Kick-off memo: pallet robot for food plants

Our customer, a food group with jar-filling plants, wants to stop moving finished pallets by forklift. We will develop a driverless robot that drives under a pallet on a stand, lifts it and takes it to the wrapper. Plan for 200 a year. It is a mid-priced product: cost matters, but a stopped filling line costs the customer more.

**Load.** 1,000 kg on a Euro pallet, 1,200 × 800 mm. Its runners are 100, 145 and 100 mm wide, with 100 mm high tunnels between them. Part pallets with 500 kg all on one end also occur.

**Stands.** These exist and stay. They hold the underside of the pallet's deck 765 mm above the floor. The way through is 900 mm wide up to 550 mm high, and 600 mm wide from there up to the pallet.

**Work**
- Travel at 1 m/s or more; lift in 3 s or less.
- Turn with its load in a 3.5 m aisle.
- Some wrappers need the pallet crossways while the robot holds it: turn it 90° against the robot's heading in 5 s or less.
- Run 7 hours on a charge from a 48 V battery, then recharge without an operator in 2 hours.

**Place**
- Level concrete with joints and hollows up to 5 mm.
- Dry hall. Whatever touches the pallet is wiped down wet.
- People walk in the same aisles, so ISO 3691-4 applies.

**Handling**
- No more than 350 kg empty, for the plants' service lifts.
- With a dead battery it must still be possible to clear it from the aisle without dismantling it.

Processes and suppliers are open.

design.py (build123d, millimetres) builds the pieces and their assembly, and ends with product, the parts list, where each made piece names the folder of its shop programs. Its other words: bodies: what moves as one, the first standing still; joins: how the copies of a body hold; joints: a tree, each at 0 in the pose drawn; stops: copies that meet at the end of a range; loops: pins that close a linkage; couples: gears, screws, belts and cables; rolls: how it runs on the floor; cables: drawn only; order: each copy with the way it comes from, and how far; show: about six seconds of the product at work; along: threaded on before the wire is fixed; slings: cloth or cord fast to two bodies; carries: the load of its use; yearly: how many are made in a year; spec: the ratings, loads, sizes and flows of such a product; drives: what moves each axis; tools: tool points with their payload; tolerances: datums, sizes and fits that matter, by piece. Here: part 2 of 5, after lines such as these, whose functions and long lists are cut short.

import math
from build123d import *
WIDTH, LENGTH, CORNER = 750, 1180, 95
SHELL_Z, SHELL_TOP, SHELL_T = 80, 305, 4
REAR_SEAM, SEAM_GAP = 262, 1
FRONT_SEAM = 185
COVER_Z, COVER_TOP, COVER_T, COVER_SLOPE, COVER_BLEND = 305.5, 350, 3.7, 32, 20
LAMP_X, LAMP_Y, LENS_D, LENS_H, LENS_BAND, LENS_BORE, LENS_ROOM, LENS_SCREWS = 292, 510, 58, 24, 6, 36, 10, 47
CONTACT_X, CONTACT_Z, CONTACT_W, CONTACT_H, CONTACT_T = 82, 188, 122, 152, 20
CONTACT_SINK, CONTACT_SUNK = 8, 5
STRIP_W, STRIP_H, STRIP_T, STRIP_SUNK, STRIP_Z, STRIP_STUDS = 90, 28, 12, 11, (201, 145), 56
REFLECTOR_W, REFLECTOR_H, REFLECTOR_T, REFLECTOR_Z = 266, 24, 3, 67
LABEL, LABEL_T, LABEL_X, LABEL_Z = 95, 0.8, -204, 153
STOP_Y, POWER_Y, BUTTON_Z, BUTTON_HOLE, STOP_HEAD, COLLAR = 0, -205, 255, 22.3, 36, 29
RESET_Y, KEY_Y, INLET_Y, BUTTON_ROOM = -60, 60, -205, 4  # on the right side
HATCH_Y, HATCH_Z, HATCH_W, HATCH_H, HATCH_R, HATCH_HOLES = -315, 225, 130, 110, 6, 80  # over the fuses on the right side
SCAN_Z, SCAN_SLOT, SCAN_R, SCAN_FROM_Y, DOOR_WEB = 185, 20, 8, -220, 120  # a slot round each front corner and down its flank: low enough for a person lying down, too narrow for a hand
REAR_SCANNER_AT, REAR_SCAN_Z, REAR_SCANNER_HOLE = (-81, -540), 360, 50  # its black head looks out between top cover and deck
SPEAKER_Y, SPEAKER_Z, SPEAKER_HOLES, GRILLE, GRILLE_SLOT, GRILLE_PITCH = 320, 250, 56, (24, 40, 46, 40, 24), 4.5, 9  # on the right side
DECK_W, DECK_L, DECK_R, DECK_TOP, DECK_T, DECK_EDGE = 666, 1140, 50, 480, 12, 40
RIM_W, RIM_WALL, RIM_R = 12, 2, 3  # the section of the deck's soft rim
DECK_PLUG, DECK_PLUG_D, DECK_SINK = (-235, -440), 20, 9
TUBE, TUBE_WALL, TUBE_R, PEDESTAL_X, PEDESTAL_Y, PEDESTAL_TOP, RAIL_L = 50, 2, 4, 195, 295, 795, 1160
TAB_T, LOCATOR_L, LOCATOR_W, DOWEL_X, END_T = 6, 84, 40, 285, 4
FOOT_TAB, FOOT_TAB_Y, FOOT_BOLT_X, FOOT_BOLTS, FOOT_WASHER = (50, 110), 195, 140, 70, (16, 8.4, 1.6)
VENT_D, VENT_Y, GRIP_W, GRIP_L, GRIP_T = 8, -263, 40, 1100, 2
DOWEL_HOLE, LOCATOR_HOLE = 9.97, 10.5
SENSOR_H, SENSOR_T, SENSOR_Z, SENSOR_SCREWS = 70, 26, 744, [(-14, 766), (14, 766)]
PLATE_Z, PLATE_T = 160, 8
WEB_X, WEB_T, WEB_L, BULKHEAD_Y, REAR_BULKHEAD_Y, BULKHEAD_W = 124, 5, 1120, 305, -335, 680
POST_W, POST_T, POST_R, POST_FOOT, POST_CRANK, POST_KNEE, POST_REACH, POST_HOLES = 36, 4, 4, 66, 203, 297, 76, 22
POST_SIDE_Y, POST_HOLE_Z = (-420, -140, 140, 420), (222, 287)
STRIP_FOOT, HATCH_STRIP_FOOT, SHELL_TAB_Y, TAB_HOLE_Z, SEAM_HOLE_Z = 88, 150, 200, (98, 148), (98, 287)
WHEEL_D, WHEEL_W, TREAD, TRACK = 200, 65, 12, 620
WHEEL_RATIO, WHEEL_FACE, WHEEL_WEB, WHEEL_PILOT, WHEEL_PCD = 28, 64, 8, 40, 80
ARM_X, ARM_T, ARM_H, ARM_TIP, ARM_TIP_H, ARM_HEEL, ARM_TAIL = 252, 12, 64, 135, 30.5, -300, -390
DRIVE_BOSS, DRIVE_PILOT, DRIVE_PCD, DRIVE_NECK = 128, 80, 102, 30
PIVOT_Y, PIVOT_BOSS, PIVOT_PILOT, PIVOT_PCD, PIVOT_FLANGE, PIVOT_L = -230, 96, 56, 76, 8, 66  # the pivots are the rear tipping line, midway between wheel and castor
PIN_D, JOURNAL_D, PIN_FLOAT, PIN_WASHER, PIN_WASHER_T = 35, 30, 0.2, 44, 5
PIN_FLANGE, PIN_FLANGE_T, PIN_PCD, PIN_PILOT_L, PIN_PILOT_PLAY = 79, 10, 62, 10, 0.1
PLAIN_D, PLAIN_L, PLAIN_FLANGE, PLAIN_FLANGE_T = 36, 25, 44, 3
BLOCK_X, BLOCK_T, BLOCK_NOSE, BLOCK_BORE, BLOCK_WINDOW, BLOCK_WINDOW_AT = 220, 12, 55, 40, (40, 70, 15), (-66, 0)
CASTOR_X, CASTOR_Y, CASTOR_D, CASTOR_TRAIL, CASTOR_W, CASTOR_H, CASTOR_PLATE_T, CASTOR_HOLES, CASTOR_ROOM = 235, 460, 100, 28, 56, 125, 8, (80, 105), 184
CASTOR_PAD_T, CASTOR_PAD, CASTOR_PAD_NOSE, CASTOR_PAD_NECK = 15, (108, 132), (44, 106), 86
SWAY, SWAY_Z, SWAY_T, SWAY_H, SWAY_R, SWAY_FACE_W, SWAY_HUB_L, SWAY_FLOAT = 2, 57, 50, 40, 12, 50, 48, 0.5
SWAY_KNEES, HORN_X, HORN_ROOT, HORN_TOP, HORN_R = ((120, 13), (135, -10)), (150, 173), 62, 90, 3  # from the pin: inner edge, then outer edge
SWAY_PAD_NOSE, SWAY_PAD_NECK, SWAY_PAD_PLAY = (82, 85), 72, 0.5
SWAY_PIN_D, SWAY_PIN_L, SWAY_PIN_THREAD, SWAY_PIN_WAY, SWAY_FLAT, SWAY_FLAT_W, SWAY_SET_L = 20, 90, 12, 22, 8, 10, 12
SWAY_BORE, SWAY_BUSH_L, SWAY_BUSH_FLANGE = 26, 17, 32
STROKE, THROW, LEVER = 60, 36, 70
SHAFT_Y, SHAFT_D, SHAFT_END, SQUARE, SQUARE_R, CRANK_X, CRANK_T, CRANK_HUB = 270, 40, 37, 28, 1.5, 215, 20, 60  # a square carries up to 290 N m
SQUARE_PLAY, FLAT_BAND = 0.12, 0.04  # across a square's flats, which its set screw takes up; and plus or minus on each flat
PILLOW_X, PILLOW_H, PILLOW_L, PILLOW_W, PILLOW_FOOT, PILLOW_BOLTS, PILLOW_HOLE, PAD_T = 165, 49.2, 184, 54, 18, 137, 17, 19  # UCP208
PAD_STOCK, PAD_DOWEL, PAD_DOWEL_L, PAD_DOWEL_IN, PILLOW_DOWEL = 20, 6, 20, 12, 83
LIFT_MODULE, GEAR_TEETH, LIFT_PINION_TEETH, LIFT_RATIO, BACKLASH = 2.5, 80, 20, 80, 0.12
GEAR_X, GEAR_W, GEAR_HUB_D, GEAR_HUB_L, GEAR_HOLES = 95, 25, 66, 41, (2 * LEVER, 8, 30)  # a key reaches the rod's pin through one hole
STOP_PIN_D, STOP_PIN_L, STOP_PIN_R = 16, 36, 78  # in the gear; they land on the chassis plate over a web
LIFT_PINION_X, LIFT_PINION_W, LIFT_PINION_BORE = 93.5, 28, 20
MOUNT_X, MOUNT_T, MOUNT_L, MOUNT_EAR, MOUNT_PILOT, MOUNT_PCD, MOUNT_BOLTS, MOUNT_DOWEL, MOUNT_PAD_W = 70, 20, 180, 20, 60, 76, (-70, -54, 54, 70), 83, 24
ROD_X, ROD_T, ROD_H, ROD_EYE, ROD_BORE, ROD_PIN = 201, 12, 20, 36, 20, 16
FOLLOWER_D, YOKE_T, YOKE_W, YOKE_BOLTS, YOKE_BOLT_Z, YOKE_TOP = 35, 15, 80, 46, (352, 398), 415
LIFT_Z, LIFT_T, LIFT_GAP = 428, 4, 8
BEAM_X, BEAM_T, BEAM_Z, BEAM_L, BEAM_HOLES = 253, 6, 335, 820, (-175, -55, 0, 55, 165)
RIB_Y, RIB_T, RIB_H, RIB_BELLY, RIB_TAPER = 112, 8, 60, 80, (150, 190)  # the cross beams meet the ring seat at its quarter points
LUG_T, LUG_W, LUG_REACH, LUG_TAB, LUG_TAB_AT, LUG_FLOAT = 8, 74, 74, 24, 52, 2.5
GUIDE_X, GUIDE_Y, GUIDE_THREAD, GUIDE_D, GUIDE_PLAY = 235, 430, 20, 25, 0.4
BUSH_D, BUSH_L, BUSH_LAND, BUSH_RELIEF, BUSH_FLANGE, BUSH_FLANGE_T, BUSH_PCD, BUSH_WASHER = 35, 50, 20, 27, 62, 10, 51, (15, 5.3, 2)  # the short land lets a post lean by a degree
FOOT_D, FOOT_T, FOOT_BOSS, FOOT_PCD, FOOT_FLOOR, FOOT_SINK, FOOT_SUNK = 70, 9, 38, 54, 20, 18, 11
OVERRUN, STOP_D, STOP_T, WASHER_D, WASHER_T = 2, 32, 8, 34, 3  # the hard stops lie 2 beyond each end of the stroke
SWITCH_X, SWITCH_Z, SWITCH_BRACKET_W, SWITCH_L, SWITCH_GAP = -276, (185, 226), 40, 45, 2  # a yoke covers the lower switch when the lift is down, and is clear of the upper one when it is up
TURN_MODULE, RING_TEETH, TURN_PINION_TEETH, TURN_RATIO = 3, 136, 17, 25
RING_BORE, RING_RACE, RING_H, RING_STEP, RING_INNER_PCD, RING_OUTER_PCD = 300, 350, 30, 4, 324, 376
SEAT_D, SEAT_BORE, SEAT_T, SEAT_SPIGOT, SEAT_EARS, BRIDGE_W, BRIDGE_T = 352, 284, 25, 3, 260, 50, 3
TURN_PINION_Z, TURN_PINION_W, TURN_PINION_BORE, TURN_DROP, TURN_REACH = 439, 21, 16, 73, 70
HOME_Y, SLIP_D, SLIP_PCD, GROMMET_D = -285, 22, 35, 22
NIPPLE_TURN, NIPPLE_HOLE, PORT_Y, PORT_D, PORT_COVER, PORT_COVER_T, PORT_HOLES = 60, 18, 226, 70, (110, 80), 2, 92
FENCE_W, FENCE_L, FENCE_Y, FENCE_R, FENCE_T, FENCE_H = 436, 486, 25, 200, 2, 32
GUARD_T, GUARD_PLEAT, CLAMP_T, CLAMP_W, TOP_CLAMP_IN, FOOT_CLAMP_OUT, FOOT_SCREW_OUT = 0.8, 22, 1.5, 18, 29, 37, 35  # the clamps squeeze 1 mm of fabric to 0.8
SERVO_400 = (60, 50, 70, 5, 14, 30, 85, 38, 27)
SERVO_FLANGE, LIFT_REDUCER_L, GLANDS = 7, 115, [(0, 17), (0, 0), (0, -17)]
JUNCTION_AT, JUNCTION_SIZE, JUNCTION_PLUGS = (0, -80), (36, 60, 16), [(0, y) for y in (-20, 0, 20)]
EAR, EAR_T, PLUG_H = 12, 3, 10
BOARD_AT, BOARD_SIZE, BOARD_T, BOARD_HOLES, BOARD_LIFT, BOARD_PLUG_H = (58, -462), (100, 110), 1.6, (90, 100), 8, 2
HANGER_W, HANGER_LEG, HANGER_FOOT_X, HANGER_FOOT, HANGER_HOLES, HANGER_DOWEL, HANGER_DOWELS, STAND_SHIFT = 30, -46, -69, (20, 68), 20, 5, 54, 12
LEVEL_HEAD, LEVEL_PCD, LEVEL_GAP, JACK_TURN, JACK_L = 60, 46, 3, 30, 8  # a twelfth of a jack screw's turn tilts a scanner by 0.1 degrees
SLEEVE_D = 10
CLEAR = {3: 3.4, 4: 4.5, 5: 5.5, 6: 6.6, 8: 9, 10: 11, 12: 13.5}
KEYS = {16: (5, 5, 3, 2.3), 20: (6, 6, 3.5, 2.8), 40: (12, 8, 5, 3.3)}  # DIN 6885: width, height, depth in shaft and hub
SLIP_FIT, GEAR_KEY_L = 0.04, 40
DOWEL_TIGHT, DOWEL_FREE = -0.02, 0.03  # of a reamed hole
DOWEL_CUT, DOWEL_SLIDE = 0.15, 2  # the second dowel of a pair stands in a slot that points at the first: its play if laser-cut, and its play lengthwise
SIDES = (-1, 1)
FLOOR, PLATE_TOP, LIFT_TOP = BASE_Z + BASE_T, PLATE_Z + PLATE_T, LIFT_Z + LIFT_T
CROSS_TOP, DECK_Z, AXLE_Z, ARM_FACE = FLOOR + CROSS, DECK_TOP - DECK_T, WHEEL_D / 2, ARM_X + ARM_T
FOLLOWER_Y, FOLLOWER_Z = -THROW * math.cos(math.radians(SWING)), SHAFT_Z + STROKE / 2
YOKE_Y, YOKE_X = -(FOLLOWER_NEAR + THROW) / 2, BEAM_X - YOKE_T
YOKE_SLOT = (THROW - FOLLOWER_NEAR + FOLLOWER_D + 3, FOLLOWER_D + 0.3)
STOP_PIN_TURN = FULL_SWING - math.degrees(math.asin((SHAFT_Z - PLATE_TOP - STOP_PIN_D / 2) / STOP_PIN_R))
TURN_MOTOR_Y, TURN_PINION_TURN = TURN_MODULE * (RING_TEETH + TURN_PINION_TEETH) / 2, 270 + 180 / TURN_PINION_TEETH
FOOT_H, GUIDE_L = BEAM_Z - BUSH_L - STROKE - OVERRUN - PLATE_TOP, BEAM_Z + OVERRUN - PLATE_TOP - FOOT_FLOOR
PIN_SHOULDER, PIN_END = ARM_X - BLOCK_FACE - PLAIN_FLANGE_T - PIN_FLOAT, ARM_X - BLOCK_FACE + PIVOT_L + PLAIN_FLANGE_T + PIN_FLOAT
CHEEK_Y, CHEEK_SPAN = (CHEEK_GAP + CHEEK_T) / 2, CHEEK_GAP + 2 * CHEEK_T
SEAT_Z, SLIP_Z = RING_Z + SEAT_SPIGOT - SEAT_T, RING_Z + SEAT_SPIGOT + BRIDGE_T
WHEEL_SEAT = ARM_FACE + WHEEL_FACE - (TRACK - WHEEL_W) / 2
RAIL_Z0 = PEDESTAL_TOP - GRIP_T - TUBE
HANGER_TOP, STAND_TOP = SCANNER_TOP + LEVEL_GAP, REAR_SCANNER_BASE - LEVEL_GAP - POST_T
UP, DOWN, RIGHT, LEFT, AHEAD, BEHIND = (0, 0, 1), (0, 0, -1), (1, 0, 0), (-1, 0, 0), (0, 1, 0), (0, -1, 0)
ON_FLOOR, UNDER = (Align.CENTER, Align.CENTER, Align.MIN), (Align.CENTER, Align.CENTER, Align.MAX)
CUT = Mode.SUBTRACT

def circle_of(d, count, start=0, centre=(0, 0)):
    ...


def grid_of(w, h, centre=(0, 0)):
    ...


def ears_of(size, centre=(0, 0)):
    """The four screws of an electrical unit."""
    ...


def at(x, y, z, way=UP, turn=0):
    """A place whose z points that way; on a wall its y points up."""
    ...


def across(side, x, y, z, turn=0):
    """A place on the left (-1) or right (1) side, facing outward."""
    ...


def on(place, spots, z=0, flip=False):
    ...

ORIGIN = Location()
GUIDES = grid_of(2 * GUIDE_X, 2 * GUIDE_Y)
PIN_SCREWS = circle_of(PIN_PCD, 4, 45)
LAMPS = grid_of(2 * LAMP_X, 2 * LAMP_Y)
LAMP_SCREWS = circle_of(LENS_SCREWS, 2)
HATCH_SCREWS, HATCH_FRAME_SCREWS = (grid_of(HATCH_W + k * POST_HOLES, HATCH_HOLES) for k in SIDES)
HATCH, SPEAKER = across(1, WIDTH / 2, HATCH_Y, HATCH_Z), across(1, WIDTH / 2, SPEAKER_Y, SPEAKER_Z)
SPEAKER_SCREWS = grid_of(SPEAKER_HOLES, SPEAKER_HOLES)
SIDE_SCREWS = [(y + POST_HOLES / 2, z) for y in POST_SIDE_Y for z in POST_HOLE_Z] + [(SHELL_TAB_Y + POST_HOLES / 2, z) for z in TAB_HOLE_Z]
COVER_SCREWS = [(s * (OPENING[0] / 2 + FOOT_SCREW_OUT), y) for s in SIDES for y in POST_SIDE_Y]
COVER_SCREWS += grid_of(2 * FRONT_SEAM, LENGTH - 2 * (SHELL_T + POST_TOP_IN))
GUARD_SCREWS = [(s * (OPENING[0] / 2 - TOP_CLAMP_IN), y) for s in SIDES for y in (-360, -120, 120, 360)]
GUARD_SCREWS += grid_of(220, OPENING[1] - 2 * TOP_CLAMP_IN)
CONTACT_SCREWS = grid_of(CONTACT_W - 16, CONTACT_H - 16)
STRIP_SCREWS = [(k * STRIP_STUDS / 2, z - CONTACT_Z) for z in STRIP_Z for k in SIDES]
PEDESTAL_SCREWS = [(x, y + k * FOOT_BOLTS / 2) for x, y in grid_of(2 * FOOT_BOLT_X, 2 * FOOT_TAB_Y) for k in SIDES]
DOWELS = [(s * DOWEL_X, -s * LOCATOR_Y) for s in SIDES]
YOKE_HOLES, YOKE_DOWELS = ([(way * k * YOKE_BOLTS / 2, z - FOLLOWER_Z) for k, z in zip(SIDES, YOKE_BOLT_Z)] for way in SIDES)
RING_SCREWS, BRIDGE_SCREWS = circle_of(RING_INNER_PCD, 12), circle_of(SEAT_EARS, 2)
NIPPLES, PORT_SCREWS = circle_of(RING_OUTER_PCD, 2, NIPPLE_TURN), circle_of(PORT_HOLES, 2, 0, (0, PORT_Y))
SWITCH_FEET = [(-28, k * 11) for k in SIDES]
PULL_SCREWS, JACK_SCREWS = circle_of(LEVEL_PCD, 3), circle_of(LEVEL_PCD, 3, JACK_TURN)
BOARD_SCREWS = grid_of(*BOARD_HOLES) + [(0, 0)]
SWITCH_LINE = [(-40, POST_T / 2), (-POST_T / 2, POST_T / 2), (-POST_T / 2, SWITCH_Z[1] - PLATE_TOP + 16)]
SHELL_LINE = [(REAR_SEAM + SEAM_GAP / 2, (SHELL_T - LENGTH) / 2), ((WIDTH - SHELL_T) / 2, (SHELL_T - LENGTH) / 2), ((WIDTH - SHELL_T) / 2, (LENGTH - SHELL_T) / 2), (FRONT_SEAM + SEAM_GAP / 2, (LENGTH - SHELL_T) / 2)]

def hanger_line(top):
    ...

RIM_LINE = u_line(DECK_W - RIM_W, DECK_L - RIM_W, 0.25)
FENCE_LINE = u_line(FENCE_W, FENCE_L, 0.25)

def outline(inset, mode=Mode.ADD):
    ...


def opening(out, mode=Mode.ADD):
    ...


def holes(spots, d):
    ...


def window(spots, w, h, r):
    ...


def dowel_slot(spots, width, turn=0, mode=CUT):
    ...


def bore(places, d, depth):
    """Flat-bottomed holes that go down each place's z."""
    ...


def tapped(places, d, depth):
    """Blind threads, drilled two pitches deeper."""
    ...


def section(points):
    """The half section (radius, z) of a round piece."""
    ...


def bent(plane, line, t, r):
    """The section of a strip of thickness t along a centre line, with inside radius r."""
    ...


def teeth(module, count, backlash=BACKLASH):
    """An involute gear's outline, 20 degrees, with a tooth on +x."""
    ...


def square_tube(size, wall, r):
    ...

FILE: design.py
def make_scanner_hanger(top=HANGER_TOP, shift=0):
    """Two dowels aim it. Three screws pull the scanner against three jack screws, which level its beam."""
    screws, pins = (circle_of(span, 2, 90, (HANGER_FOOT_X, shift)) for span in (HANGER_HOLES, HANGER_DOWELS))
    with BuildPart() as part:
        extrude(bent(Plane.XZ, hanger_line(top), POST_T, POST_R), HANGER_W / 2, both=True)
        with BuildSketch():
            with Locations((HANGER_FOOT_X, shift)):
                RectangleRounded(*HANGER_FOOT, 3)
            dowel_slot(pins[:1], HANGER_DOWEL + DOWEL_CUT, 90)
        with BuildSketch(Plane.XY.offset(top)):
            Circle(LEVEL_HEAD / 2)
        extrude(amount=POST_T)
        bore(on(ORIGIN, screws, POST_T), CLEAR[6], POST_T)
        bore(on(ORIGIN, pins[1:], POST_T), HANGER_DOWEL + DOWEL_FREE, POST_T)
        bore(on(ORIGIN, PULL_SCREWS, top + POST_T), CLEAR[5], POST_T)
        bore(on(ORIGIN, JACK_SCREWS, top + POST_T), 5, POST_T)
    return part.part


def make_scanner_stand():
    """The rear scanner stands on it, and is levelled from below."""
    return make_scanner_hanger(STAND_TOP, STAND_SHIFT)


def make_switch_bracket():
    with BuildPart() as part:
        extrude(bent(Plane.XZ, SWITCH_LINE, POST_T, POST_R), SWITCH_BRACKET_W / 2, both=True)
        bore(on(ORIGIN, SWITCH_FEET, POST_T), CLEAR[5], POST_T)
        bore([at(0, 0, z - PLATE_TOP, RIGHT) for z in SWITCH_Z], 12, POST_T)  # M12 x 1
    return part.part


# ======== Bogies, castor beam and wheels
def make_rocker_arm():
    """The drive wheel is ahead of its pivot and a castor behind, so the wheel's grip grows with the load and stays in a hollow."""
    half, top = ARM_H / 2, CASTOR_H + CASTOR_PAD_T - AXLE_Z
    bosses = [(0, DRIVE_BOSS), (PIVOT_Y, PIVOT_BOSS)]
    with BuildPart() as part:
        with BuildSketch() as plate:
            Polygon((ARM_TAIL, top - half), (ARM_HEEL, -half), (ARM_TIP - 40, -half), (ARM_TIP, 0), (ARM_TIP, ARM_TIP_H), (0, ARM_TIP_H), (0, half), (PIVOT_Y, half), (PIVOT_Y, top), (ARM_TAIL, top), align=None)
            for y, d in bosses:
                with Locations((y, 0)):
                    Circle(d / 2)
            fillet(plate.vertices().filter_by(lambda v: any(abs(math.hypot(v.X - y, v.Y) - d / 2) < 0.01 for y, d in bosses)), 20)
            Circle(DRIVE_PILOT / 2, mode=CUT)
            holes([(PIVOT_Y, 0)], PIVOT_PILOT)
            holes(circle_of(DRIVE_PCD, 6), CLEAR[8])
            holes(circle_of(PIVOT_PCD, 4, 45, (PIVOT_Y, 0)), 8)
        extrude(amount=ARM_T)
    return part.part


def make_slotted_pad(w, l, nose_w, nose, neck, slot_w, slot_from, spread):
    """A castor's seat, with a slotted nose toward +y."""
    half = [(w / 2, -l / 2), (w / 2, l / 2), (nose_w / 2, neck), (nose_w / 2, nose)]
    with BuildPart() as part:
        with BuildSketch() as plate:
            Polygon(*half, *[(-x, y) for x, y in half[::-1]], align=None)
            fillet(plate.vertices(), 6)
            with Locations((0, slot_from)):
                Rectangle(slot_w, nose, align=(Align.CENTER, Align.MIN), mode=CUT)
            holes(grid_of(*spread), 10)
        extrude(amount=CASTOR_PAD_T)
    return part.part


def make_castor_pad():
    """Its slot takes the rocker arm's tail, and is welded above and below."""
    return make_slotted_pad(*CASTOR_PAD, *CASTOR_PAD_NOSE, CASTOR_PAD_NECK, ARM_T + 0.4, CASTOR_Y + ARM_TAIL, CASTOR_HOLES)


def make_beam_pad():
    """Its slot takes a horn of the castor beam; a jig holds both pads level while they are welded above and below."""
    return make_slotted_pad(*CASTOR_PAD[::-1], *SWAY_PAD_NOSE, SWAY_PAD_NECK, SWAY_T + 2 * SWAY_PAD_PLAY, CASTOR_X - HORN_X[1], CASTOR_HOLES[::-1])


def castor_beam_outline():
    (inner, outer), (upper_knee, lower_knee) = HORN_X, SWAY_KNEES
    half = [(SWAY_H / 2, SWAY_H / 2), upper_knee, (inner, HORN_ROOT), (inner, HORN_TOP), (outer, HORN_TOP), (outer, HORN_ROOT), lower_knee, (SWAY_H / 2, -SWAY_H / 2)]
    with BuildSketch() as plate:
        Polygon(*half[::-1], *[(-x, y) for x, y in half], align=None)
        fillet(plate.vertices().filter_by(lambda v: v.Y < HORN_TOP - 1), SWAY_R)
        fillet(plate.vertices().group_by(Axis.Y)[-1], HORN_R)
    return plate.sketch


def make_castor_beam():
    """It dips under the battery and shares the load between the front castors, so the chassis stands on three points: its pin and the bogies' two."""
    with BuildPart() as part:
        extrude(castor_beam_outline(), SWAY_T / 2, both=True)
        with Locations(Pos(0, 0, SWAY_HUB_L / 2), at(0, 0, -SWAY_HUB_L / 2, DOWN)):
            Box(SWAY_FACE_W, 2 * SWAY_H, SWAY_T, align=ON_FLOOR, mode=CUT)
        Hole(SWAY_BORE / 2)
        chamfer(part.edges(Select.LAST).filter_by(GeomType.CIRCLE), 0.5)
    return part.part


SWAY_PIN_R = (SWAY_PIN_D - SLIP_FIT) / 2
SWAY_PIN_TIP = [(SWAY_PIN_R - 1, SWAY_PIN_L / 2), (SWAY_PIN_R, SWAY_PIN_L / 2 - 1)]


def make_beam_pin():
    """A set screw in each cheek stands on a sunk flat, and presses it to its loaded side; the thread in its front end takes a puller."""
    with BuildPart() as part:
        revolve(section([(0, SWAY_PIN_L / 2), *SWAY_PIN_TIP, *[(r, -z) for r, z in SWAY_PIN_TIP[::-1]], (0, -SWAY_PIN_L / 2)]), Axis.Z)
        tapped([Pos(0, 0, SWAY_PIN_L / 2)], 6, SWAY_PIN_THREAD)
        with Locations(*[(0, -SWAY_FLAT, s * CHEEK_Y) for s in SIDES]):
            Box(SWAY_PIN_D, SWAY_PIN_D, SWAY_FLAT_W, align=(Align.CENTER, Align.MAX, Align.CENTER), mode=CUT)
    return part.part


PIVOT_OUTSIDE = [((PIVOT_PILOT - SLIP_FIT) / 2 - 1, 0), ((PIVOT_PILOT - SLIP_FIT) / 2, 1), ((PIVOT_PILOT - SLIP_FIT) / 2, ARM_T), (PIVOT_BOSS / 2 - 1, ARM_T), (PIVOT_BOSS / 2 - 1, ARM_T + PIVOT_FLANGE), (30, ARM_T + PIVOT_FLANGE), (30, PIVOT_L - 1), (29, PIVOT_L)]
PIVOT_INSIDE = [(PLAIN_D / 2 + 0.6, 0), (PLAIN_D / 2, 0.6), (PLAIN_D / 2, PIVOT_L - 0.6), (PLAIN_D / 2 + 0.6, PIVOT_L)]


def make_pivot_hub():
    with BuildPart() as part:
        revolve(section(PIVOT_OUTSIDE + PIVOT_INSIDE[::-1]), Axis.Z)
        bore(on(ORIGIN, circle_of(PIVOT_PCD, 4, 45), ARM_T + PIVOT_FLANGE), CLEAR[8], PIVOT_FLANGE)
    return part.part


JOURNAL_R, PILOT_R, PIN_THREAD = (JOURNAL_D - SLIP_FIT) / 2, (BLOCK_BORE - PIN_PILOT_PLAY) / 2, 24
PIN_ROOT = [(PILOT_R - 1, -PIN_PILOT_L), (PILOT_R, 1 - PIN_PILOT_L), (PILOT_R, 0), (PIN_FLANGE / 2, 0), (PIN_FLANGE / 2, PIN_FLANGE_T)]
PIN_TIP = [(PIN_D / 2, PIN_FLANGE_T), (PIN_D / 2, PIN_SHOULDER - 0.5), (PIN_D / 2 - 0.5, PIN_SHOULDER), (JOURNAL_R, PIN_SHOULDER), (JOURNAL_R, PIN_END - 1), (JOURNAL_R - 1, PIN_END)]


def make_pivot_pin():
    """A flanged stub axle for each bogie, so that the two pivot blocks need not be in line; z = 0 is its block's face."""
    with BuildPart() as part:
        revolve(section([(0, -PIN_PILOT_L), *PIN_ROOT, *PIN_TIP, (0, PIN_END)]), Axis.Z)
        tapped([Pos(0, 0, PIN_END)], 10, PIN_THREAD)
        bore(on(ORIGIN, PIN_SCREWS, PIN_FLANGE_T), CLEAR[8], PIN_FLANGE_T)
    return part.part


def make_pivot_block():
    """A cheek between base plate, chassis plate and rear bulkhead; it is bored and tapped before welding."""
    back, low, high = REAR_BULKHEAD_Y + WEB_T / 2 - PIVOT_Y, FLOOR - AXLE_Z, PLATE_Z - AXLE_Z
    with BuildPart() as part:
        with BuildSketch():
            with Locations((back, low)):
                Rectangle(BLOCK_NOSE - back, high - low, align=(Align.MIN, Align.MIN))
            Circle(BLOCK_BORE / 2, mode=CUT)
            holes(PIN_SCREWS, 8)
            window([BLOCK_WINDOW_AT], *BLOCK_WINDOW)
        extrude(amount=BLOCK_T)
    return part.part


def make_washer(d, hole, t):
    with BuildPart() as part:
        Cylinder(d / 2, t, align=ON_FLOOR)
        Hole(hole / 2)
    return part.part


def make_pin_washer():
    return make_washer(PIN_WASHER, CLEAR[10], PIN_WASHER_T)


RIM_D = WHEEL_D - 2 * TREAD
WHEEL_OUTSIDE = [(RIM_D / 2, 0), (RIM_D / 2, WHEEL_W)]
WHEEL_POCKET = [(78, 0), (77, 1), (77, WHEEL_SEAT), (WHEEL_PILOT / 2 + 0.5, WHEEL_SEAT), (WHEEL_PILOT / 2, WHEEL_SEAT + 0.5), (WHEEL_PILOT / 2, WHEEL_SEAT + WHEEL_WEB)]
WHEEL_DISH = [(77, WHEEL_W), (72, WHEEL_SEAT + WHEEL_WEB), (WHEEL_PILOT / 2, WHEEL_SEAT + WHEEL_WEB)]


def make_wheel_hub():
    with BuildPart() as part:
        revolve(section(WHEEL_OUTSIDE + WHEEL_DISH[:-1] + WHEEL_POCKET[::-1]), Axis.Z)
        bore(on(ORIGIN, circle_of(WHEEL_PCD, 8), WHEEL_SEAT + WHEEL_WEB), CLEAR[6], WHEEL_WEB)
    return part.part


def make_tyre():
    with BuildPart() as part:
        Cylinder(WHEEL_D / 2, WHEEL_W, align=ON_FLOOR)
        fillet(part.edges().filter_by(GeomType.CIRCLE), 4)
        Hole(RIM_D / 2)
    return part.part


# ======== Lift
SHAFT_L = 2 * (CRANK_X + CRANK_T)
SHAFT_TIP = [(SHAFT_END / 2 - 1, SHAFT_L / 2), (SHAFT_END / 2, SHAFT_L / 2 - 1), (SHAFT_END / 2, CRANK_X), ((SHAFT_D - SLIP_FIT) / 2 - 1, CRANK_X), ((SHAFT_D - SLIP_FIT) / 2, CRANK_X - 1)]
FLAT = (SQUARE - SQUARE_PLAY) / 2
KEYWAY = Plane((SHAFT_D / 2 - KEYS[SHAFT_D][2], 0, GEAR_X + GEAR_HUB_L / 2), UP, RIGHT)


def make_lift_shaft():
    """Both shafts are alike; only the rear one uses its keyway."""
    with BuildPart() as part:
        revolve(section([(0, SHAFT_L / 2), *SHAFT_TIP, *[(r, -z) for r, z in SHAFT_TIP[::-1]], (0, -SHAFT_L / 2)]), Axis.Z)
        with Locations(*[(0, 0, s * (CRANK_X + CRANK_T / 2)) for s in SIDES]):
            with PolarLocations(FLAT + 5, 4):
                Box(10, SHAFT_D, CRANK_T, mode=CUT)
        with BuildSketch(KEYWAY):
            SlotOverall(GEAR_KEY_L, KEYS[SHAFT_D][0])
        extrude(amount=KEYS[SHAFT_D][1], mode=CUT)
    return part.part


def make_crank(lever=False):
    with BuildPart() as part:
        for spot in [(-THROW, 0)] + [(0, LEVER)] * lever:
            far, small = math.hypot(*spot), 17
            lean = math.degrees(math.acos((CRANK_HUB / 2 - small) / far))
            way = Vector(*spot).normalized()
            left, right = (way.rotate(Axis.Z, k * lean) for k in SIDES)
            with BuildSketch():
                Circle(CRANK_HUB / 2)
                with Locations(spot):
                    Circle(small)
                Polygon(left * CRANK_HUB / 2, Vector(*spot) + left * small, Vector(*spot) + right * small, right * CRANK_HUB / 2, align=None)
            extrude(amount=CRANK_T)
        with BuildSketch():
            RectangleRounded(SQUARE, SQUARE, SQUARE_R)
        extrude(amount=CRANK_T, mode=CUT)
        bore([Pos(-THROW, 0, CRANK_T)], 16, CRANK_T)  # M16 x 1.5
        bore([at(CRANK_HUB / 2, 0, CRANK_T / 2, RIGHT)], 6, CRANK_HUB / 2)
        if lever:
            bore([Pos(0, LEVER, CRANK_T)], 12, CRANK_T)
    return part.part


def make_bell_crank():
    return make_crank(lever=True)


def make_coupling_rod():
    eyes = [(s * SHAFT_Y, 0) for s in SIDES]
    with BuildPart() as part:
        with BuildSketch() as plate:
            Rectangle(2 * SHAFT_Y, ROD_H)
            with Locations(*eyes):
                Circle(ROD_EYE / 2)
            fillet(plate.vertices().filter_by(lambda v: abs(abs(v.Y) - ROD_H / 2) < 0.01), 20)
            holes(eyes, ROD_BORE)
        extrude(amount=ROD_T)
    return part.part


GEAR_OUTSIDE = [(LIFT_MODULE * (GEAR_TEETH + 2) / 2, 0), (LIFT_MODULE * (GEAR_TEETH + 2) / 2, GEAR_W), (GEAR_HUB_D / 2, GEAR_W), (GEAR_HUB_D / 2, GEAR_HUB_L)]
GEAR_SET_Z = (GEAR_W + GEAR_HUB_L) / 2
STOP_PINS = [p for turn in (STOP_PIN_TURN, 180 - STOP_PIN_TURN) for p in circle_of(2 * STOP_PIN_R, 1, turn)]
GEAR_WINDOWS = [(x, y) for x, y in circle_of(*GEAR_HOLES[:2]) if abs(y) > GEAR_HOLES[2]]  # none beside the stop pins


def lead_in(d, length):
    """Cuts a bore with both mouths chamfered."""
    revolve(section([(0, 0), (d / 2 + 0.5, 0), (d / 2, 0.5), (d / 2, length - 0.5), (d / 2 + 0.5, length), (0, length)]), Axis.Z, mode=CUT)


def make_lift_gear():
    """Its two stop pins stall the drive at the ends, where the cranks are too near their dead points for the guides' stops to do so."""
    # The hob rounds the teeth's roots, which are drawn sharp
    with BuildPart() as part:
        extrude(teeth(LIFT_MODULE, GEAR_TEETH), GEAR_W, dir=UP)
        Cylinder(GEAR_HUB_D / 2, GEAR_HUB_L, align=ON_FLOOR)
        lead_in(SHAFT_D, GEAR_HUB_L)
        Box(SHAFT_D / 2 + KEYS[SHAFT_D][3], KEYS[SHAFT_D][0], GEAR_HUB_L, align=(Align.MIN, Align.CENTER, Align.MIN), mode=CUT)
        bore(on(ORIGIN, GEAR_WINDOWS, GEAR_W), GEAR_HOLES[2], GEAR_W)
        bore(on(ORIGIN, STOP_PINS, GEAR_W), STOP_PIN_D + DOWEL_TIGHT, GEAR_W)
        bore([at(GEAR_HUB_D / 2, 0, GEAR_SET_Z, RIGHT)], 8, GEAR_HUB_D / 2)
    return part.part


def make_pinion(module, count, width, d):
    # The hob rounds the teeth's roots, which are drawn sharp
    with BuildPart() as part:
        extrude(teeth(module, count), width, dir=UP)
        lead_in(d, width)
        Box(d / 2 + KEYS[d][3], KEYS[d][0], width, align=(Align.MIN, Align.CENTER, Align.MIN), mode=CUT)
    return part.part


LIFT_PINION = (LIFT_MODULE, LIFT_PINION_TEETH, LIFT_PINION_W, LIFT_PINION_BORE)
TURN_PINION = (TURN_MODULE, TURN_PINION_TEETH, TURN_PINION_W, TURN_PINION_BORE)


def make_lift_pinion():
    return make_pinion(*LIFT_PINION)


def make_turn_pinion():
    return make_pinion(*TURN_PINION)


def make_end_washer():
    return make_washer(WASHER_D, CLEAR[6], WASHER_T)

def make_stop_washer():
    return make_washer(STOP_D, CLEAR[10], STOP_T)


MOUNT_HOLES, MOUNT_SINK, MOUNT_SUNK, MOUNT_SLOT_DEPTH = circle_of(MOUNT_PCD, 4, 45), 11, 6.5, 10


def make_motor_mount():
    drop, r = PILLOW_H, 46
    with BuildPart() as part:
        with BuildSketch():
            Circle(r)
            Rectangle(2 * r, drop, align=(Align.CENTER, Align.MAX))
            with Locations((0, -drop)):
                Rectangle(MOUNT_L, MOUNT_EAR, align=(Align.CENTER, Align.MIN))
            Circle(MOUNT_PILOT / 2, mode=CUT)
        extrude(amount=MOUNT_T)
        bore(on(ORIGIN, MOUNT_HOLES, MOUNT_T), CLEAR[6], MOUNT_T)
        bore(on(ORIGIN, MOUNT_HOLES, MOUNT_T), MOUNT_SINK, MOUNT_SUNK)
        bore([at(x, MOUNT_EAR - drop, MOUNT_T / 2, AHEAD) for x in MOUNT_BOLTS], CLEAR[8], MOUNT_EAR)
        bore([at(-MOUNT_DOWEL, MOUNT_EAR - drop, MOUNT_T / 2, AHEAD)], PAD_DOWEL + DOWEL_FREE, MOUNT_EAR)
        with BuildSketch(Plane.XZ.offset(drop)):
            dowel_slot([(MOUNT_DOWEL, MOUNT_T / 2)], PAD_DOWEL + DOWEL_FREE, mode=Mode.ADD)
        extrude(amount=-MOUNT_SLOT_DEPTH, mode=CUT)
    return part.part


def make_yoke():
    with BuildPart() as part:
        with BuildSketch():
            with Locations((0, -FOLLOWER_D / 2 - 14.5)):
                RectangleRounded(YOKE_W, YOKE_TOP - FOLLOWER_Z + FOLLOWER_D / 2 + 14.5, 10, align=(Align.CENTER, Align.MIN))
            SlotOverall(*YOKE_SLOT, mode=CUT)
            holes(YOKE_HOLES, 10)
            holes(YOKE_DOWELS, 10 + DOWEL_TIGHT)
        extrude(amount=YOKE_T)
    return part.part


GUIDE_OUTSIDE = [(GUIDE_D / 2 - 1, 0), (GUIDE_D / 2, 1), (GUIDE_D / 2, GUIDE_L - 1), (GUIDE_D / 2 - 1, GUIDE_L)]


def make_guide_post():
    with BuildPart() as part:
        revolve(section([(0, 0), *GUIDE_OUTSIDE, (0, GUIDE_L)]), Axis.Z)
        tapped([Pos(0, 0, GUIDE_L), at(0, 0, 0, DOWN)], 10, GUIDE_THREAD)
    return part.part


FOOT_OUTSIDE = [(FOOT_D / 2 - 1, 0), (FOOT_D / 2 - 1, FOOT_T), (FOOT_BOSS / 2, FOOT_T), (FOOT_BOSS / 2, FOOT_H - 1), (FOOT_BOSS / 2 - 1, FOOT_H)]
FOOT_BORE = GUIDE_D + 0.03
FOOT_INSIDE = [(CLEAR[10] / 2, 0), (CLEAR[10] / 2, FOOT_FLOOR), (GUIDE_D / 2 - 0.5, FOOT_FLOOR), (FOOT_BORE / 2, FOOT_FLOOR + 0.5), (FOOT_BORE / 2, FOOT_H - 0.5), (FOOT_BORE / 2 + 0.5, FOOT_H)]


def make_guide_foot():
    with BuildPart() as part:
        revolve(section(FOOT_OUTSIDE + FOOT_INSIDE[::-1]), Axis.Z)
        bore([at(0, 0, 0, DOWN)], FOOT_SINK, FOOT_SUNK)
        bore(on(ORIGIN, circle_of(FOOT_PCD, 4), FOOT_T), CLEAR[6], FOOT_T)
    return part.part


BUSH_NECK = BUSH_L - LUG_T - BUSH_FLANGE_T
BUSH_OUTSIDE = [(BUSH_D / 2 - 0.5, 0), (BUSH_D / 2, 0.5), (BUSH_D / 2, BUSH_NECK), (BUSH_FLANGE / 2, BUSH_NECK), (BUSH_FLANGE / 2, BUSH_L - LUG_T), (BUSH_D / 2, BUSH_L - LUG_T), (BUSH_D / 2, BUSH_L - 0.5), (BUSH_D / 2 - 0.5, BUSH_L)]
BUSH_INSIDE = [(BUSH_RELIEF / 2, 0), (BUSH_RELIEF / 2, BUSH_L - BUSH_LAND - 1), ((GUIDE_D + GUIDE_PLAY) / 2, BUSH_L - BUSH_LAND), ((GUIDE_D + GUIDE_PLAY) / 2, BUSH_L)]


def make_guide_bush():
    """It floats in its lug, finds its post, and is tightened last; the relief below its land holds grease."""
    with BuildPart() as part:
        revolve(section(BUSH_OUTSIDE + BUSH_INSIDE[::-1]), Axis.Z)
        bore(on(ORIGIN, circle_of(BUSH_PCD, 2), BUSH_L - LUG_T), 5, BUSH_FLANGE_T)
    return part.part


TURN_PILOT = SERVO_400[1] + 0.03


def make_lift_plate():
    with BuildPart() as part:
        with BuildSketch():
            opening(-LIFT_GAP)
            holes([(0, 0)], SEAT_D + 0.4)
            holes([(0, TURN_MOTOR_Y)], TURN_PILOT)
            holes(circle_of(SERVO_400[2], 4, 45, (0, TURN_MOTOR_Y)), CLEAR[5])
            holes([(0, HOME_Y)], 12)  # M12 x 1
            holes(GUARD_SCREWS, 4)
            holes(GUIDES + grid_of(2 * GUIDE_X - BUSH_PCD, 2 * GUIDE_Y), 11)  # for the keys of the stop screws and bush screws
        extrude(amount=LIFT_T)
    return part.part


SPIGOT_D = RING_BORE - 0.1


def make_ring_seat():
    """Its face and spigot are cut after welding, in one set-up with the turn reducer's pilot."""
    with BuildPart() as part:
        with BuildSketch():
            Circle(SEAT_D / 2)
            Circle(SEAT_BORE / 2, mode=CUT)
            with Locations(*circle_of(SEAT_BORE, 2)):
                SlotCenterToCenter(SEAT_BORE - SEAT_EARS, 28)
            holes(RING_SCREWS, CLEAR[8])
            holes(BRIDGE_SCREWS, 8)
        extrude(amount=SEAT_T)
        with BuildSketch(Plane.XY.offset(SEAT_T)):
            Circle(SEAT_D / 2)
            Circle(SPIGOT_D / 2, mode=CUT)
        extrude(amount=-SEAT_SPIGOT, mode=CUT)
    return part.part


def make_slip_ring_bridge():
    with BuildPart() as part:
        with BuildSketch():
            RectangleRounded(SEAT_EARS + 24, BRIDGE_W, 12)
            holes([(0, 0)], SLIP_D + 1)
            holes(circle_of(SLIP_PCD, 3), 4)
            holes(BRIDGE_SCREWS, CLEAR[8])
        extrude(amount=BRIDGE_T)
    return part.part


def make_gear_guard():
    """Two halves ring the turntable's gears, and end 4 below the deck."""
    with BuildPart() as part:
        extrude(bent(Plane.XY, FENCE_LINE, FENCE_T, FENCE_R), FENCE_H, dir=UP)
    return part.part


def make_side_beam():
    high, (pin, other) = LIFT_Z - BEAM_Z, YOKE_DOWELS
    in_yokes = lambda spots: [(s * SHAFT_Y + YOKE_Y + x, y + FOLLOWER_Z - BEAM_Z) for s in SIDES for x, y in spots]
    with BuildPart() as part:
        with BuildSketch():
            Rectangle(BEAM_L, high, align=(Align.CENTER, Align.MIN))
            with Locations(*[(s * (GUIDE_Y - LUG_TAB_AT), 0) for s in SIDES]):
                Rectangle(LUG_TAB, LUG_T, align=(Align.CENTER, Align.MAX))
            holes(in_yokes(YOKE_HOLES), CLEAR[10])
            holes(in_yokes([pin]), 10 + DOWEL_FREE)
            dowel_slot(in_yokes([other]), 10 + DOWEL_CUT, math.degrees(math.atan2(other[1] - pin[1], other[0] - pin[0])))
            holes([(y, high / 2) for y in BEAM_HOLES], 40)
        extrude(amount=BEAM_T)
    return part.part


def make_cross_beam():
    """The ring seat lies in its notch; its ends are shallow, to clear the coupling rod."""
    notch, deep = math.ceil(math.sqrt((SEAT_D / 2) ** 2 - (RIB_Y - RIB_T / 2) ** 2)), LIFT_Z - SEAT_Z
    half = [(RIB_TAPER[0], -RIB_BELLY), (RIB_TAPER[1], -RIB_H), (BEAM_X, -RIB_H), (BEAM_X, 0), (notch, 0), (notch, -deep)]
    with BuildPart() as part:
        with BuildSketch():
            Polygon(*half, *[(-x, y) for x, y in half[::-1]], align=None)
        extrude(amount=RIB_T)
    return part.part


def make_guide_lug():
    """Its slot takes the side beam's tab."""
    with BuildPart() as part:
        with BuildSketch() as plate:
            with Locations((0, -LUG_REACH)):
                Rectangle(LUG_W, LUG_REACH + LUG_W / 2 - 3, align=(Align.CENTER, Align.MIN))
            fillet(plate.vertices().group_by(Axis.Y)[-1], 22)
            Circle((BUSH_D + LUG_FLOAT) / 2, mode=CUT)
            holes(circle_of(BUSH_PCD, 2), 5 + LUG_FLOAT)
            with Locations((BEAM_X + BEAM_T / 2 - GUIDE_X, -LUG_TAB_AT)):
                Rectangle(BEAM_T + 0.4, LUG_TAB + 0.4, mode=CUT)
        extrude(amount=LUG_T)
    return part.part


# ======== Deck and pedestal
def make_deck_plate():
    with BuildPart() as part:
        with BuildSketch():
            RectangleRounded(DECK_W, DECK_L, DECK_R)
            holes([DECK_PLUG], DECK_PLUG_D)  # M20 x 1.5
            holes([(0, 0)], GROMMET_D)
            holes(PEDESTAL_SCREWS + [(0, HOME_Y)], 8)
            holes(DOWELS, DOWEL_HOLE)
            holes(ears_of(JUNCTION_SIZE, JUNCTION_AT) + PORT_SCREWS, 4)
            holes(NIPPLES, NIPPLE_HOLE)  # for a grease gun
            holes([(0, PORT_Y)], PORT_D)
        extrude(amount=DECK_T)
        with Locations(*on(ORIGIN, circle_of(RING_OUTER_PCD, 12, 15), DECK_T)):
            CounterSinkHole(CLEAR[8] / 2, DECK_SINK, counter_sink_angle=90)
    return part.part


def make_port_cover():
    """With the deck at home the port lies over the whole pinion and its mesh, which are greased and inspected through it"""
    with BuildPart() as part:
        with BuildSketch():
            SlotOverall(*PORT_COVER)
            holes(circle_of(PORT_HOLES, 2), CLEAR[4])
        extrude(amount=PORT_COVER_T)
    return part.part


def make_hollow_profile(line, radius, w, h, wall, r):
    """A rubber profile along half of a rectangle; z = 0 is its middle."""
    with BuildPart() as part:
        with BuildLine() as path:
            FilletPolyline(*line, radius=radius)
        with BuildSketch(Plane((*line[0], 0), RIGHT, BEHIND)):
            RectangleRounded(w, h, r)
            RectangleRounded(w - 2 * wall, h - 2 * wall, r - wall, mode=CUT)
        sweep(path=path.line)
    return part.part


RIM_PROFILE = (RIM_LINE, DECK_R - RIM_W / 2, RIM_W, DECK_EDGE - DECK_T, RIM_WALL, RIM_R)


def make_deck_rim():
    """Soft, so that it gives way to a finger: the deck itself passes 31 above the lift frame's screws."""
    return make_hollow_profile(*RIM_PROFILE)


def make_tube(length, mitres=(), vent=None):
    """A length of the pedestal's tube along x; a mitred end (-1, 1) is long on its -z side. A hole lets the weld breathe."""
    with BuildPart() as part:
        with BuildSketch(Plane.YZ):
            square_tube(TUBE, TUBE_WALL, TUBE_R)
        extrude(amount=length / 2, both=True)
        for end in mitres:
            split(bisect_by=Plane((end * (length - TUBE) / 2, 0, 0), z_dir=(-end, 0, -1)))
        if vent is not None:
            bore([at(vent, 0, -TUBE / 2, DOWN)], VENT_D, TUBE_WALL)
    return part.part


SILL = (2 * PEDESTAL_X + TUBE, SIDES, 0)
LEG = (RAIL_Z0 - DECK_TOP, (-1,))
TIE = (2 * PEDESTAL_Y - TUBE, (), 0)
BEARER = (RAIL_L, (), VENT_Y)


def make_pedestal_sill():
    return make_tube(*SILL)


def make_pedestal_leg():
    return make_tube(*LEG)


def make_pedestal_tie():
    return make_tube(*TIE)


def make_pedestal_rail():
    return make_tube(*BEARER)


def make_rail_end():
    with BuildPart() as part:
        with BuildSketch():
            RectangleRounded(TUBE, TUBE, TUBE_R)
            holes([(x, z - RAIL_Z0 - TUBE / 2) for x, z in SENSOR_SCREWS], 4)
        extrude(amount=END_T)
    return part.part


def make_tab(length, width, spots, d):
    """A flat tab that starts at x = 0, where it is welded to a tube."""
    with BuildPart() as part:
        with BuildSketch() as plate:
            Rectangle(length, width, align=(Align.MIN, Align.CENTER))
            fillet(plate.vertices().group_by(Axis.X)[-1], 6)
            holes(spots, d)
        extrude(amount=TAB_T)
    return part.part


def make_foot_tab():
    return make_tab(*FOOT_TAB, [(PEDESTAL_X - TUBE / 2 - FOOT_BOLT_X, k * FOOT_BOLTS / 2) for k in SIDES], CLEAR[8] + 1)


def make_locating_tab():
    return make_tab(LOCATOR_L, LOCATOR_W, [(DOWEL_X - PEDESTAL_X - TUBE / 2, 0)], LOCATOR_HOLE)


# ======== Covers
def shell_screws(side):
    found = [across(side, WIDTH / 2, y, z) for y, z in SIDE_SCREWS]
    found += [at(side * (REAR_SEAM + POST_HOLES / 2), -LENGTH / 2, z, BEHIND) for z in SEAM_HOLE_Z]
    return found + [at(side * (FRONT_SEAM + POST_HOLES / 2), LENGTH / 2, z, AHEAD) for z in TAB_HOLE_Z + POST_HOLE_Z]


def shell_holes(side):
    """Round holes of a side shell: place and diameter. The buttons on the stop brackets pass through it without touching."""
    buttons = [(POWER_Y, BUTTON_HOLE)] if side < 0 else [(RESET_Y, COLLAR + BUTTON_ROOM), (KEY_Y, COLLAR + BUTTON_ROOM), (INLET_Y, BUTTON_HOLE)]
    found = [(place, CLEAR[5]) for place in shell_screws(side)]
    found += [(across(side, WIDTH / 2, y, BUTTON_Z), d) for y, d in [(STOP_Y, STOP_HEAD + BUTTON_ROOM), *buttons]]
    if side > 0:
        found += [(place, CLEAR[5]) for place in on(HATCH, HATCH_FRAME_SCREWS)] + [(place, CLEAR[4]) for place in on(SPEAKER, SPEAKER_SCREWS)]
    return found


def shell_windows(side):
    """The right shell's hatch and speaker grille: place, width, height and corner radius"""
    grille = [(SPEAKER * Pos(0, GRILLE_PITCH * (k - len(GRILLE) // 2)), length, GRILLE_SLOT, 2) for k, length in enumerate(GRILLE)]
    return [(HATCH, HATCH_W, HATCH_H, HATCH_R), *grille] if side > 0 else []


def make_shell(side):
    with BuildPart() as part:
        extrude(bent(Plane.XY.offset(SHELL_Z), [(side * x, y) for x, y in SHELL_LINE], SHELL_T, CORNER - SHELL_T), SHELL_TOP - SHELL_Z, dir=UP)
        with BuildSketch(Plane(across(side, WIDTH / 2, SCAN_FROM_Y + LENGTH / 2, SCAN_Z))):
            RectangleRounded(LENGTH, SCAN_SLOT, SCAN_R)
        extrude(amount=-WIDTH / 2, mode=CUT)
        for place, d in shell_holes(side):
            bore([place], d, SHELL_T + 1)
        for place, *size in shell_windows(side):
            with BuildSketch(Plane(place)):
                RectangleRounded(*size)
            extrude(amount=-SHELL_T, mode=CUT)
    return part.part


def make_left_shell():
    return make_shell(-1)


def make_right_shell():
    return make_shell(1)


def panel(seam, low, high, heights):
    with Locations((0, low)):
        Rectangle(2 * seam - SEAM_GAP, high - low, align=(Align.CENTER, Align.MIN))
    holes(panel_screws(seam, heights), CLEAR[5])


def panel_screws(seam, heights):
    return [(s * (seam - POST_HOLES / 2), z) for s in SIDES for z in heights]


def make_rear_panel():
    with BuildPart() as part:
        with BuildSketch():
            panel(REAR_SEAM, SHELL_Z, SHELL_TOP, SEAM_HOLE_Z)
            window([(CONTACT_X, CONTACT_Z)], CONTACT_W + 3, CONTACT_H + 3, 5.5)
        extrude(amount=SHELL_T)
    return part.part


def make_battery_door():
    """The whole front between the shells, so that the battery passes with its plugs; each scanner sees what the web hides from the other"""
    with BuildPart() as part:
        with BuildSketch():
            panel(FRONT_SEAM, SHELL_Z, SHELL_TOP, TAB_HOLE_Z + POST_HOLE_Z)
            window([(s * (DOOR_WEB + FRONT_SEAM) / 2, SCAN_Z) for s in SIDES], FRONT_SEAM, SCAN_SLOT, SCAN_R)
        extrude(amount=SHELL_T)
    return part.part


def make_fuse_hatch():
    """Flush in the right shell"""
    with BuildPart() as part:
        with BuildSketch():
            RectangleRounded(HATCH_W - SEAM_GAP, HATCH_H - SEAM_GAP, HATCH_R - SEAM_GAP / 2)
            holes(HATCH_SCREWS, CLEAR[5])
        extrude(amount=SHELL_T)
    return part.part


def cover_body(wall=0, below=0):
    """The top cover's outer shape, or its inside."""
    slope = math.radians(COVER_SLOPE)
    with BuildPart() as part:
        with BuildSketch(Plane.XY.offset(-below)):
            outline(wall / math.cos(slope) - below * math.tan(slope))
        extrude(amount=COVER_TOP - COVER_Z - wall + below, taper=COVER_SLOPE)
        fillet(part.edges().group_by(Axis.Z)[-1], COVER_BLEND - wall)
    return part.part


COVER_HOLES = [(p, CLEAR[5]) for p in COVER_SCREWS] + [((x + a, y + b), CLEAR[3]) for x, y in LAMPS for a, b in LAMP_SCREWS]


def make_top_cover():
    high = COVER_TOP - COVER_Z
    with BuildPart() as part:
        add(cover_body())
        add(cover_body(COVER_T, 1), mode=CUT)
        with BuildSketch():
            opening(0)
        extrude(amount=high, mode=CUT)
        bore(on(ORIGIN, LAMPS, high), LENS_BORE, COVER_T + 1)
        bore([Pos(*REAR_SCANNER_AT, high)], REAR_SCANNER_HOLE, high)
        for spot, d in COVER_HOLES:
            bore([Pos(*spot, high)], d, COVER_T + 1)
    return part.part


def make_clamp(out, spots, scallop=False):
    with BuildPart() as part:
        with BuildSketch():
            opening(out + CLAMP_W / 2)
            opening(out - CLAMP_W / 2, CUT)
            holes(spots, CLEAR[4])
            if scallop:
                holes([REAR_SCANNER_AT], REAR_SCANNER_HOLE)
        extrude(amount=CLAMP_T)
    return part.part


def make_foot_clamp():
    return make_clamp(FOOT_CLAMP_OUT, COVER_SCREWS, scallop=True)


def make_top_clamp():
    return make_clamp(-TOP_CLAMP_IN, GUARD_SCREWS)


LENS_R = ((LENS_D / 2) ** 2 + (LENS_H - LENS_BAND) ** 2) / (2 * (LENS_H - LENS_BAND))
LENS_INSIDE = [(LENS_BORE / 2, 0), (LENS_BORE / 2, LENS_ROOM - 4), (LENS_BORE / 2 - 8, LENS_ROOM + 4)]


def make_lens():
    with BuildPart() as part:
        with BuildSketch(Plane.XZ):
            with BuildLine():
                Polyline((0, LENS_H), (0, LENS_INSIDE[-1][1]), *LENS_INSIDE[::-1], (LENS_D / 2, 0), (LENS_D / 2, LENS_BAND))
                RadiusArc((LENS_D / 2, LENS_BAND), (0, LENS_H), -LENS_R)
            make_face()
        revolve(axis=Axis.Z)
        tapped(on(ORIGIN, LAMP_SCREWS, 0, True), 3, 7.5)
    return part.part


def make_lamp_board():
    with BuildPart() as part:
        with BuildSketch():
            Circle(LENS_D / 2 - 1)
            holes(LAMP_SCREWS, 3.2)
        extrude(amount=BOARD_T)
    return part.part


def make_distribution_board():
    with BuildPart() as part:
        with BuildSketch():
            Rectangle(*BOARD_SIZE)
            holes(BOARD_SCREWS, 3.2)
        extrude(amount=BOARD_T)
    return part.part


STRIP_POCKET = (STRIP_W + 0.6, STRIP_H + 0.6, 3.3)


def make_contact_plate():
    with BuildPart() as part:
        with BuildSketch():
            RectangleRounded(CONTACT_W, CONTACT_H, 4)
            holes(STRIP_SCREWS[::2], CLEAR[5])
            holes(STRIP_SCREWS[1::2], SLEEVE_D + 0.2)
            holes(CONTACT_SCREWS, CLEAR[4])
        extrude(amount=CONTACT_T)
        with BuildSketch(Plane.XY.offset(CONTACT_T)):
            with Locations(*[(0, z - CONTACT_Z) for z in STRIP_Z]):
                RectangleRounded(*STRIP_POCKET)
        extrude(amount=-STRIP_SUNK, mode=CUT)
        bore(on(ORIGIN, CONTACT_SCREWS, CONTACT_T), CONTACT_SINK, CONTACT_SUNK)
    return part.part


def make_charging_strip():
    with BuildPart() as part:
        with BuildSketch():
            RectangleRounded(STRIP_W, STRIP_H, 3)
        extrude(amount=STRIP_T)
        tapped(on(ORIGIN, [(k * STRIP_STUDS / 2, 0) for k in SIDES], 0, True), 5, 7.5)
    return part.part


def make_flat(w, h, t):
    with BuildPart() as part:
        with BuildSketch():
            RectangleRounded(w, h, 2)
        extrude(amount=t)
    return part.part


def make_dock_reflector():
    return make_flat(REFLECTOR_W, REFLECTOR_H, REFLECTOR_T)


def make_grip_strip():
    return make_flat(GRIP_W, GRIP_L, GRIP_T)


def make_rating_plate():
    return make_flat(LABEL, LABEL, LABEL_T)


def servo_section(frame):
    RectangleRounded(frame, frame, 5)
    window(grid_of(frame, frame), frame * 0.36, frame * 0.36, 3)


def make_servo(size, leads=False):
    """Stator, rotor, brake and encoder of a servo motor; the flange is at z = 0, the shaft points up, the plug to +x; flying leads leave at the end."""
    frame, pilot, pcd, screw, shaft, reach, stator_l, brake_l, encoder_l = size
    brake_z, encoder_z = -stator_l, -stator_l - brake_l
    with BuildPart() as stator:
        with BuildSketch():
            servo_section(frame)
        extrude(amount=-stator_l)
        with BuildSketch():
            RectangleRounded(frame, frame, 5)
            holes(circle_of(pcd, 4, 45), CLEAR[screw])
        extrude(amount=-SERVO_FLANGE)
        Cylinder(pilot / 2 - 0.02, 3, align=ON_FLOOR)
        Hole(shaft / 2 + 0.05)
        bore([Pos(0, 0, -14)], frame * 0.55 + 1, stator_l - 26)
    with BuildPart() as rotor:
        revolve(section([(0, reach), (shaft / 2 - 0.5, reach), (shaft / 2, reach - 0.5), (shaft / 2, encoder_z - 10), (0, encoder_z - 10)]), Axis.Z)
        for d, z, length in ((frame * 0.55, -14.2, stator_l - 26.4), (frame * 0.66, brake_z - 5, 5), (frame * 0.5, encoder_z - 8, 2)):
            with Locations((0, 0, z)):
                Cylinder(d / 2, length, align=UNDER)
        with Locations((0, 0, 8)):
            Box(shaft / 2 + 2, 5, reach - 10, align=(Align.MIN, Align.CENTER, Align.MIN))
    with BuildPart() as brake:
        with BuildSketch(Plane.XY.offset(brake_z)):
            servo_section(frame)
        extrude(amount=-brake_l)
        Hole(shaft / 2 + 1, 2 * stator_l)
        bore([Pos(0, 0, brake_z)], frame * 0.66 + 1, 10.3)
    with BuildPart() as encoder:
        with BuildSketch(Plane.XY.offset(encoder_z)):
            servo_section(frame)
        extrude(amount=-encoder_l)
        bore([Pos(0, 0, encoder_z)], frame * 0.66, 16)
        if leads:
            with Locations(*on(ORIGIN, GLANDS, encoder_z - encoder_l)):
                Cylinder(7, PLUG_H, align=UNDER)
        else:
            with Locations(at(frame / 2, 0, encoder_z - encoder_l / 2, RIGHT)):
                Cylinder(9, 14, align=ON_FLOOR)
    return stator.part, rotor.part, brake.part, encoder.part


def motor_seat(place, size, depth):
    """A reducer's seat for its motor: pilot, tapped holes and room for the input hub."""
    bore([place], size[1], 3.5)
    bore([place], size[4] + 12.1, depth)
    bore(on(place, circle_of(size[2], 4, 45)), size[3], 12)


def make_sun(size, reach):
    """A reducer's input: the keyed hub that takes the motor's shaft, and the sun gear's stem. z = 0 is the motor's flange."""
    hub, deep = size[4] / 2 + 6, size[5]
    with BuildPart() as part:
        revolve(section([(size[4] / 2, 5), (hub, 5), (hub, deep + 5), (6, deep + 5), (6, reach), (0, reach), (0, deep + 0.1), (size[4] / 2, deep + 0.1)]), Axis.Z)
        Box(size[4] / 2 + 2.3, 5.02, deep, align=(Align.MIN, Align.CENTER, Align.MIN), mode=CUT)
    return part.part


def keyed_end(d, shoulder, length):
    """A reducer's output shaft, with its key toward +x and an M6 centre hole."""
    with Locations((0, 0, shoulder)):
        Cylinder(d / 2 - 0.01, length, align=ON_FLOOR)
    with Locations((d / 2 - KEYS[d][2], 0, shoulder + length / 2)):
        Box(KEYS[d][1], KEYS[d][0] - 0.02, length - 5, align=(Align.MIN, Align.CENTER, Align.CENTER))
    bore([Pos(0, 0, shoulder + length)], 6, 14)
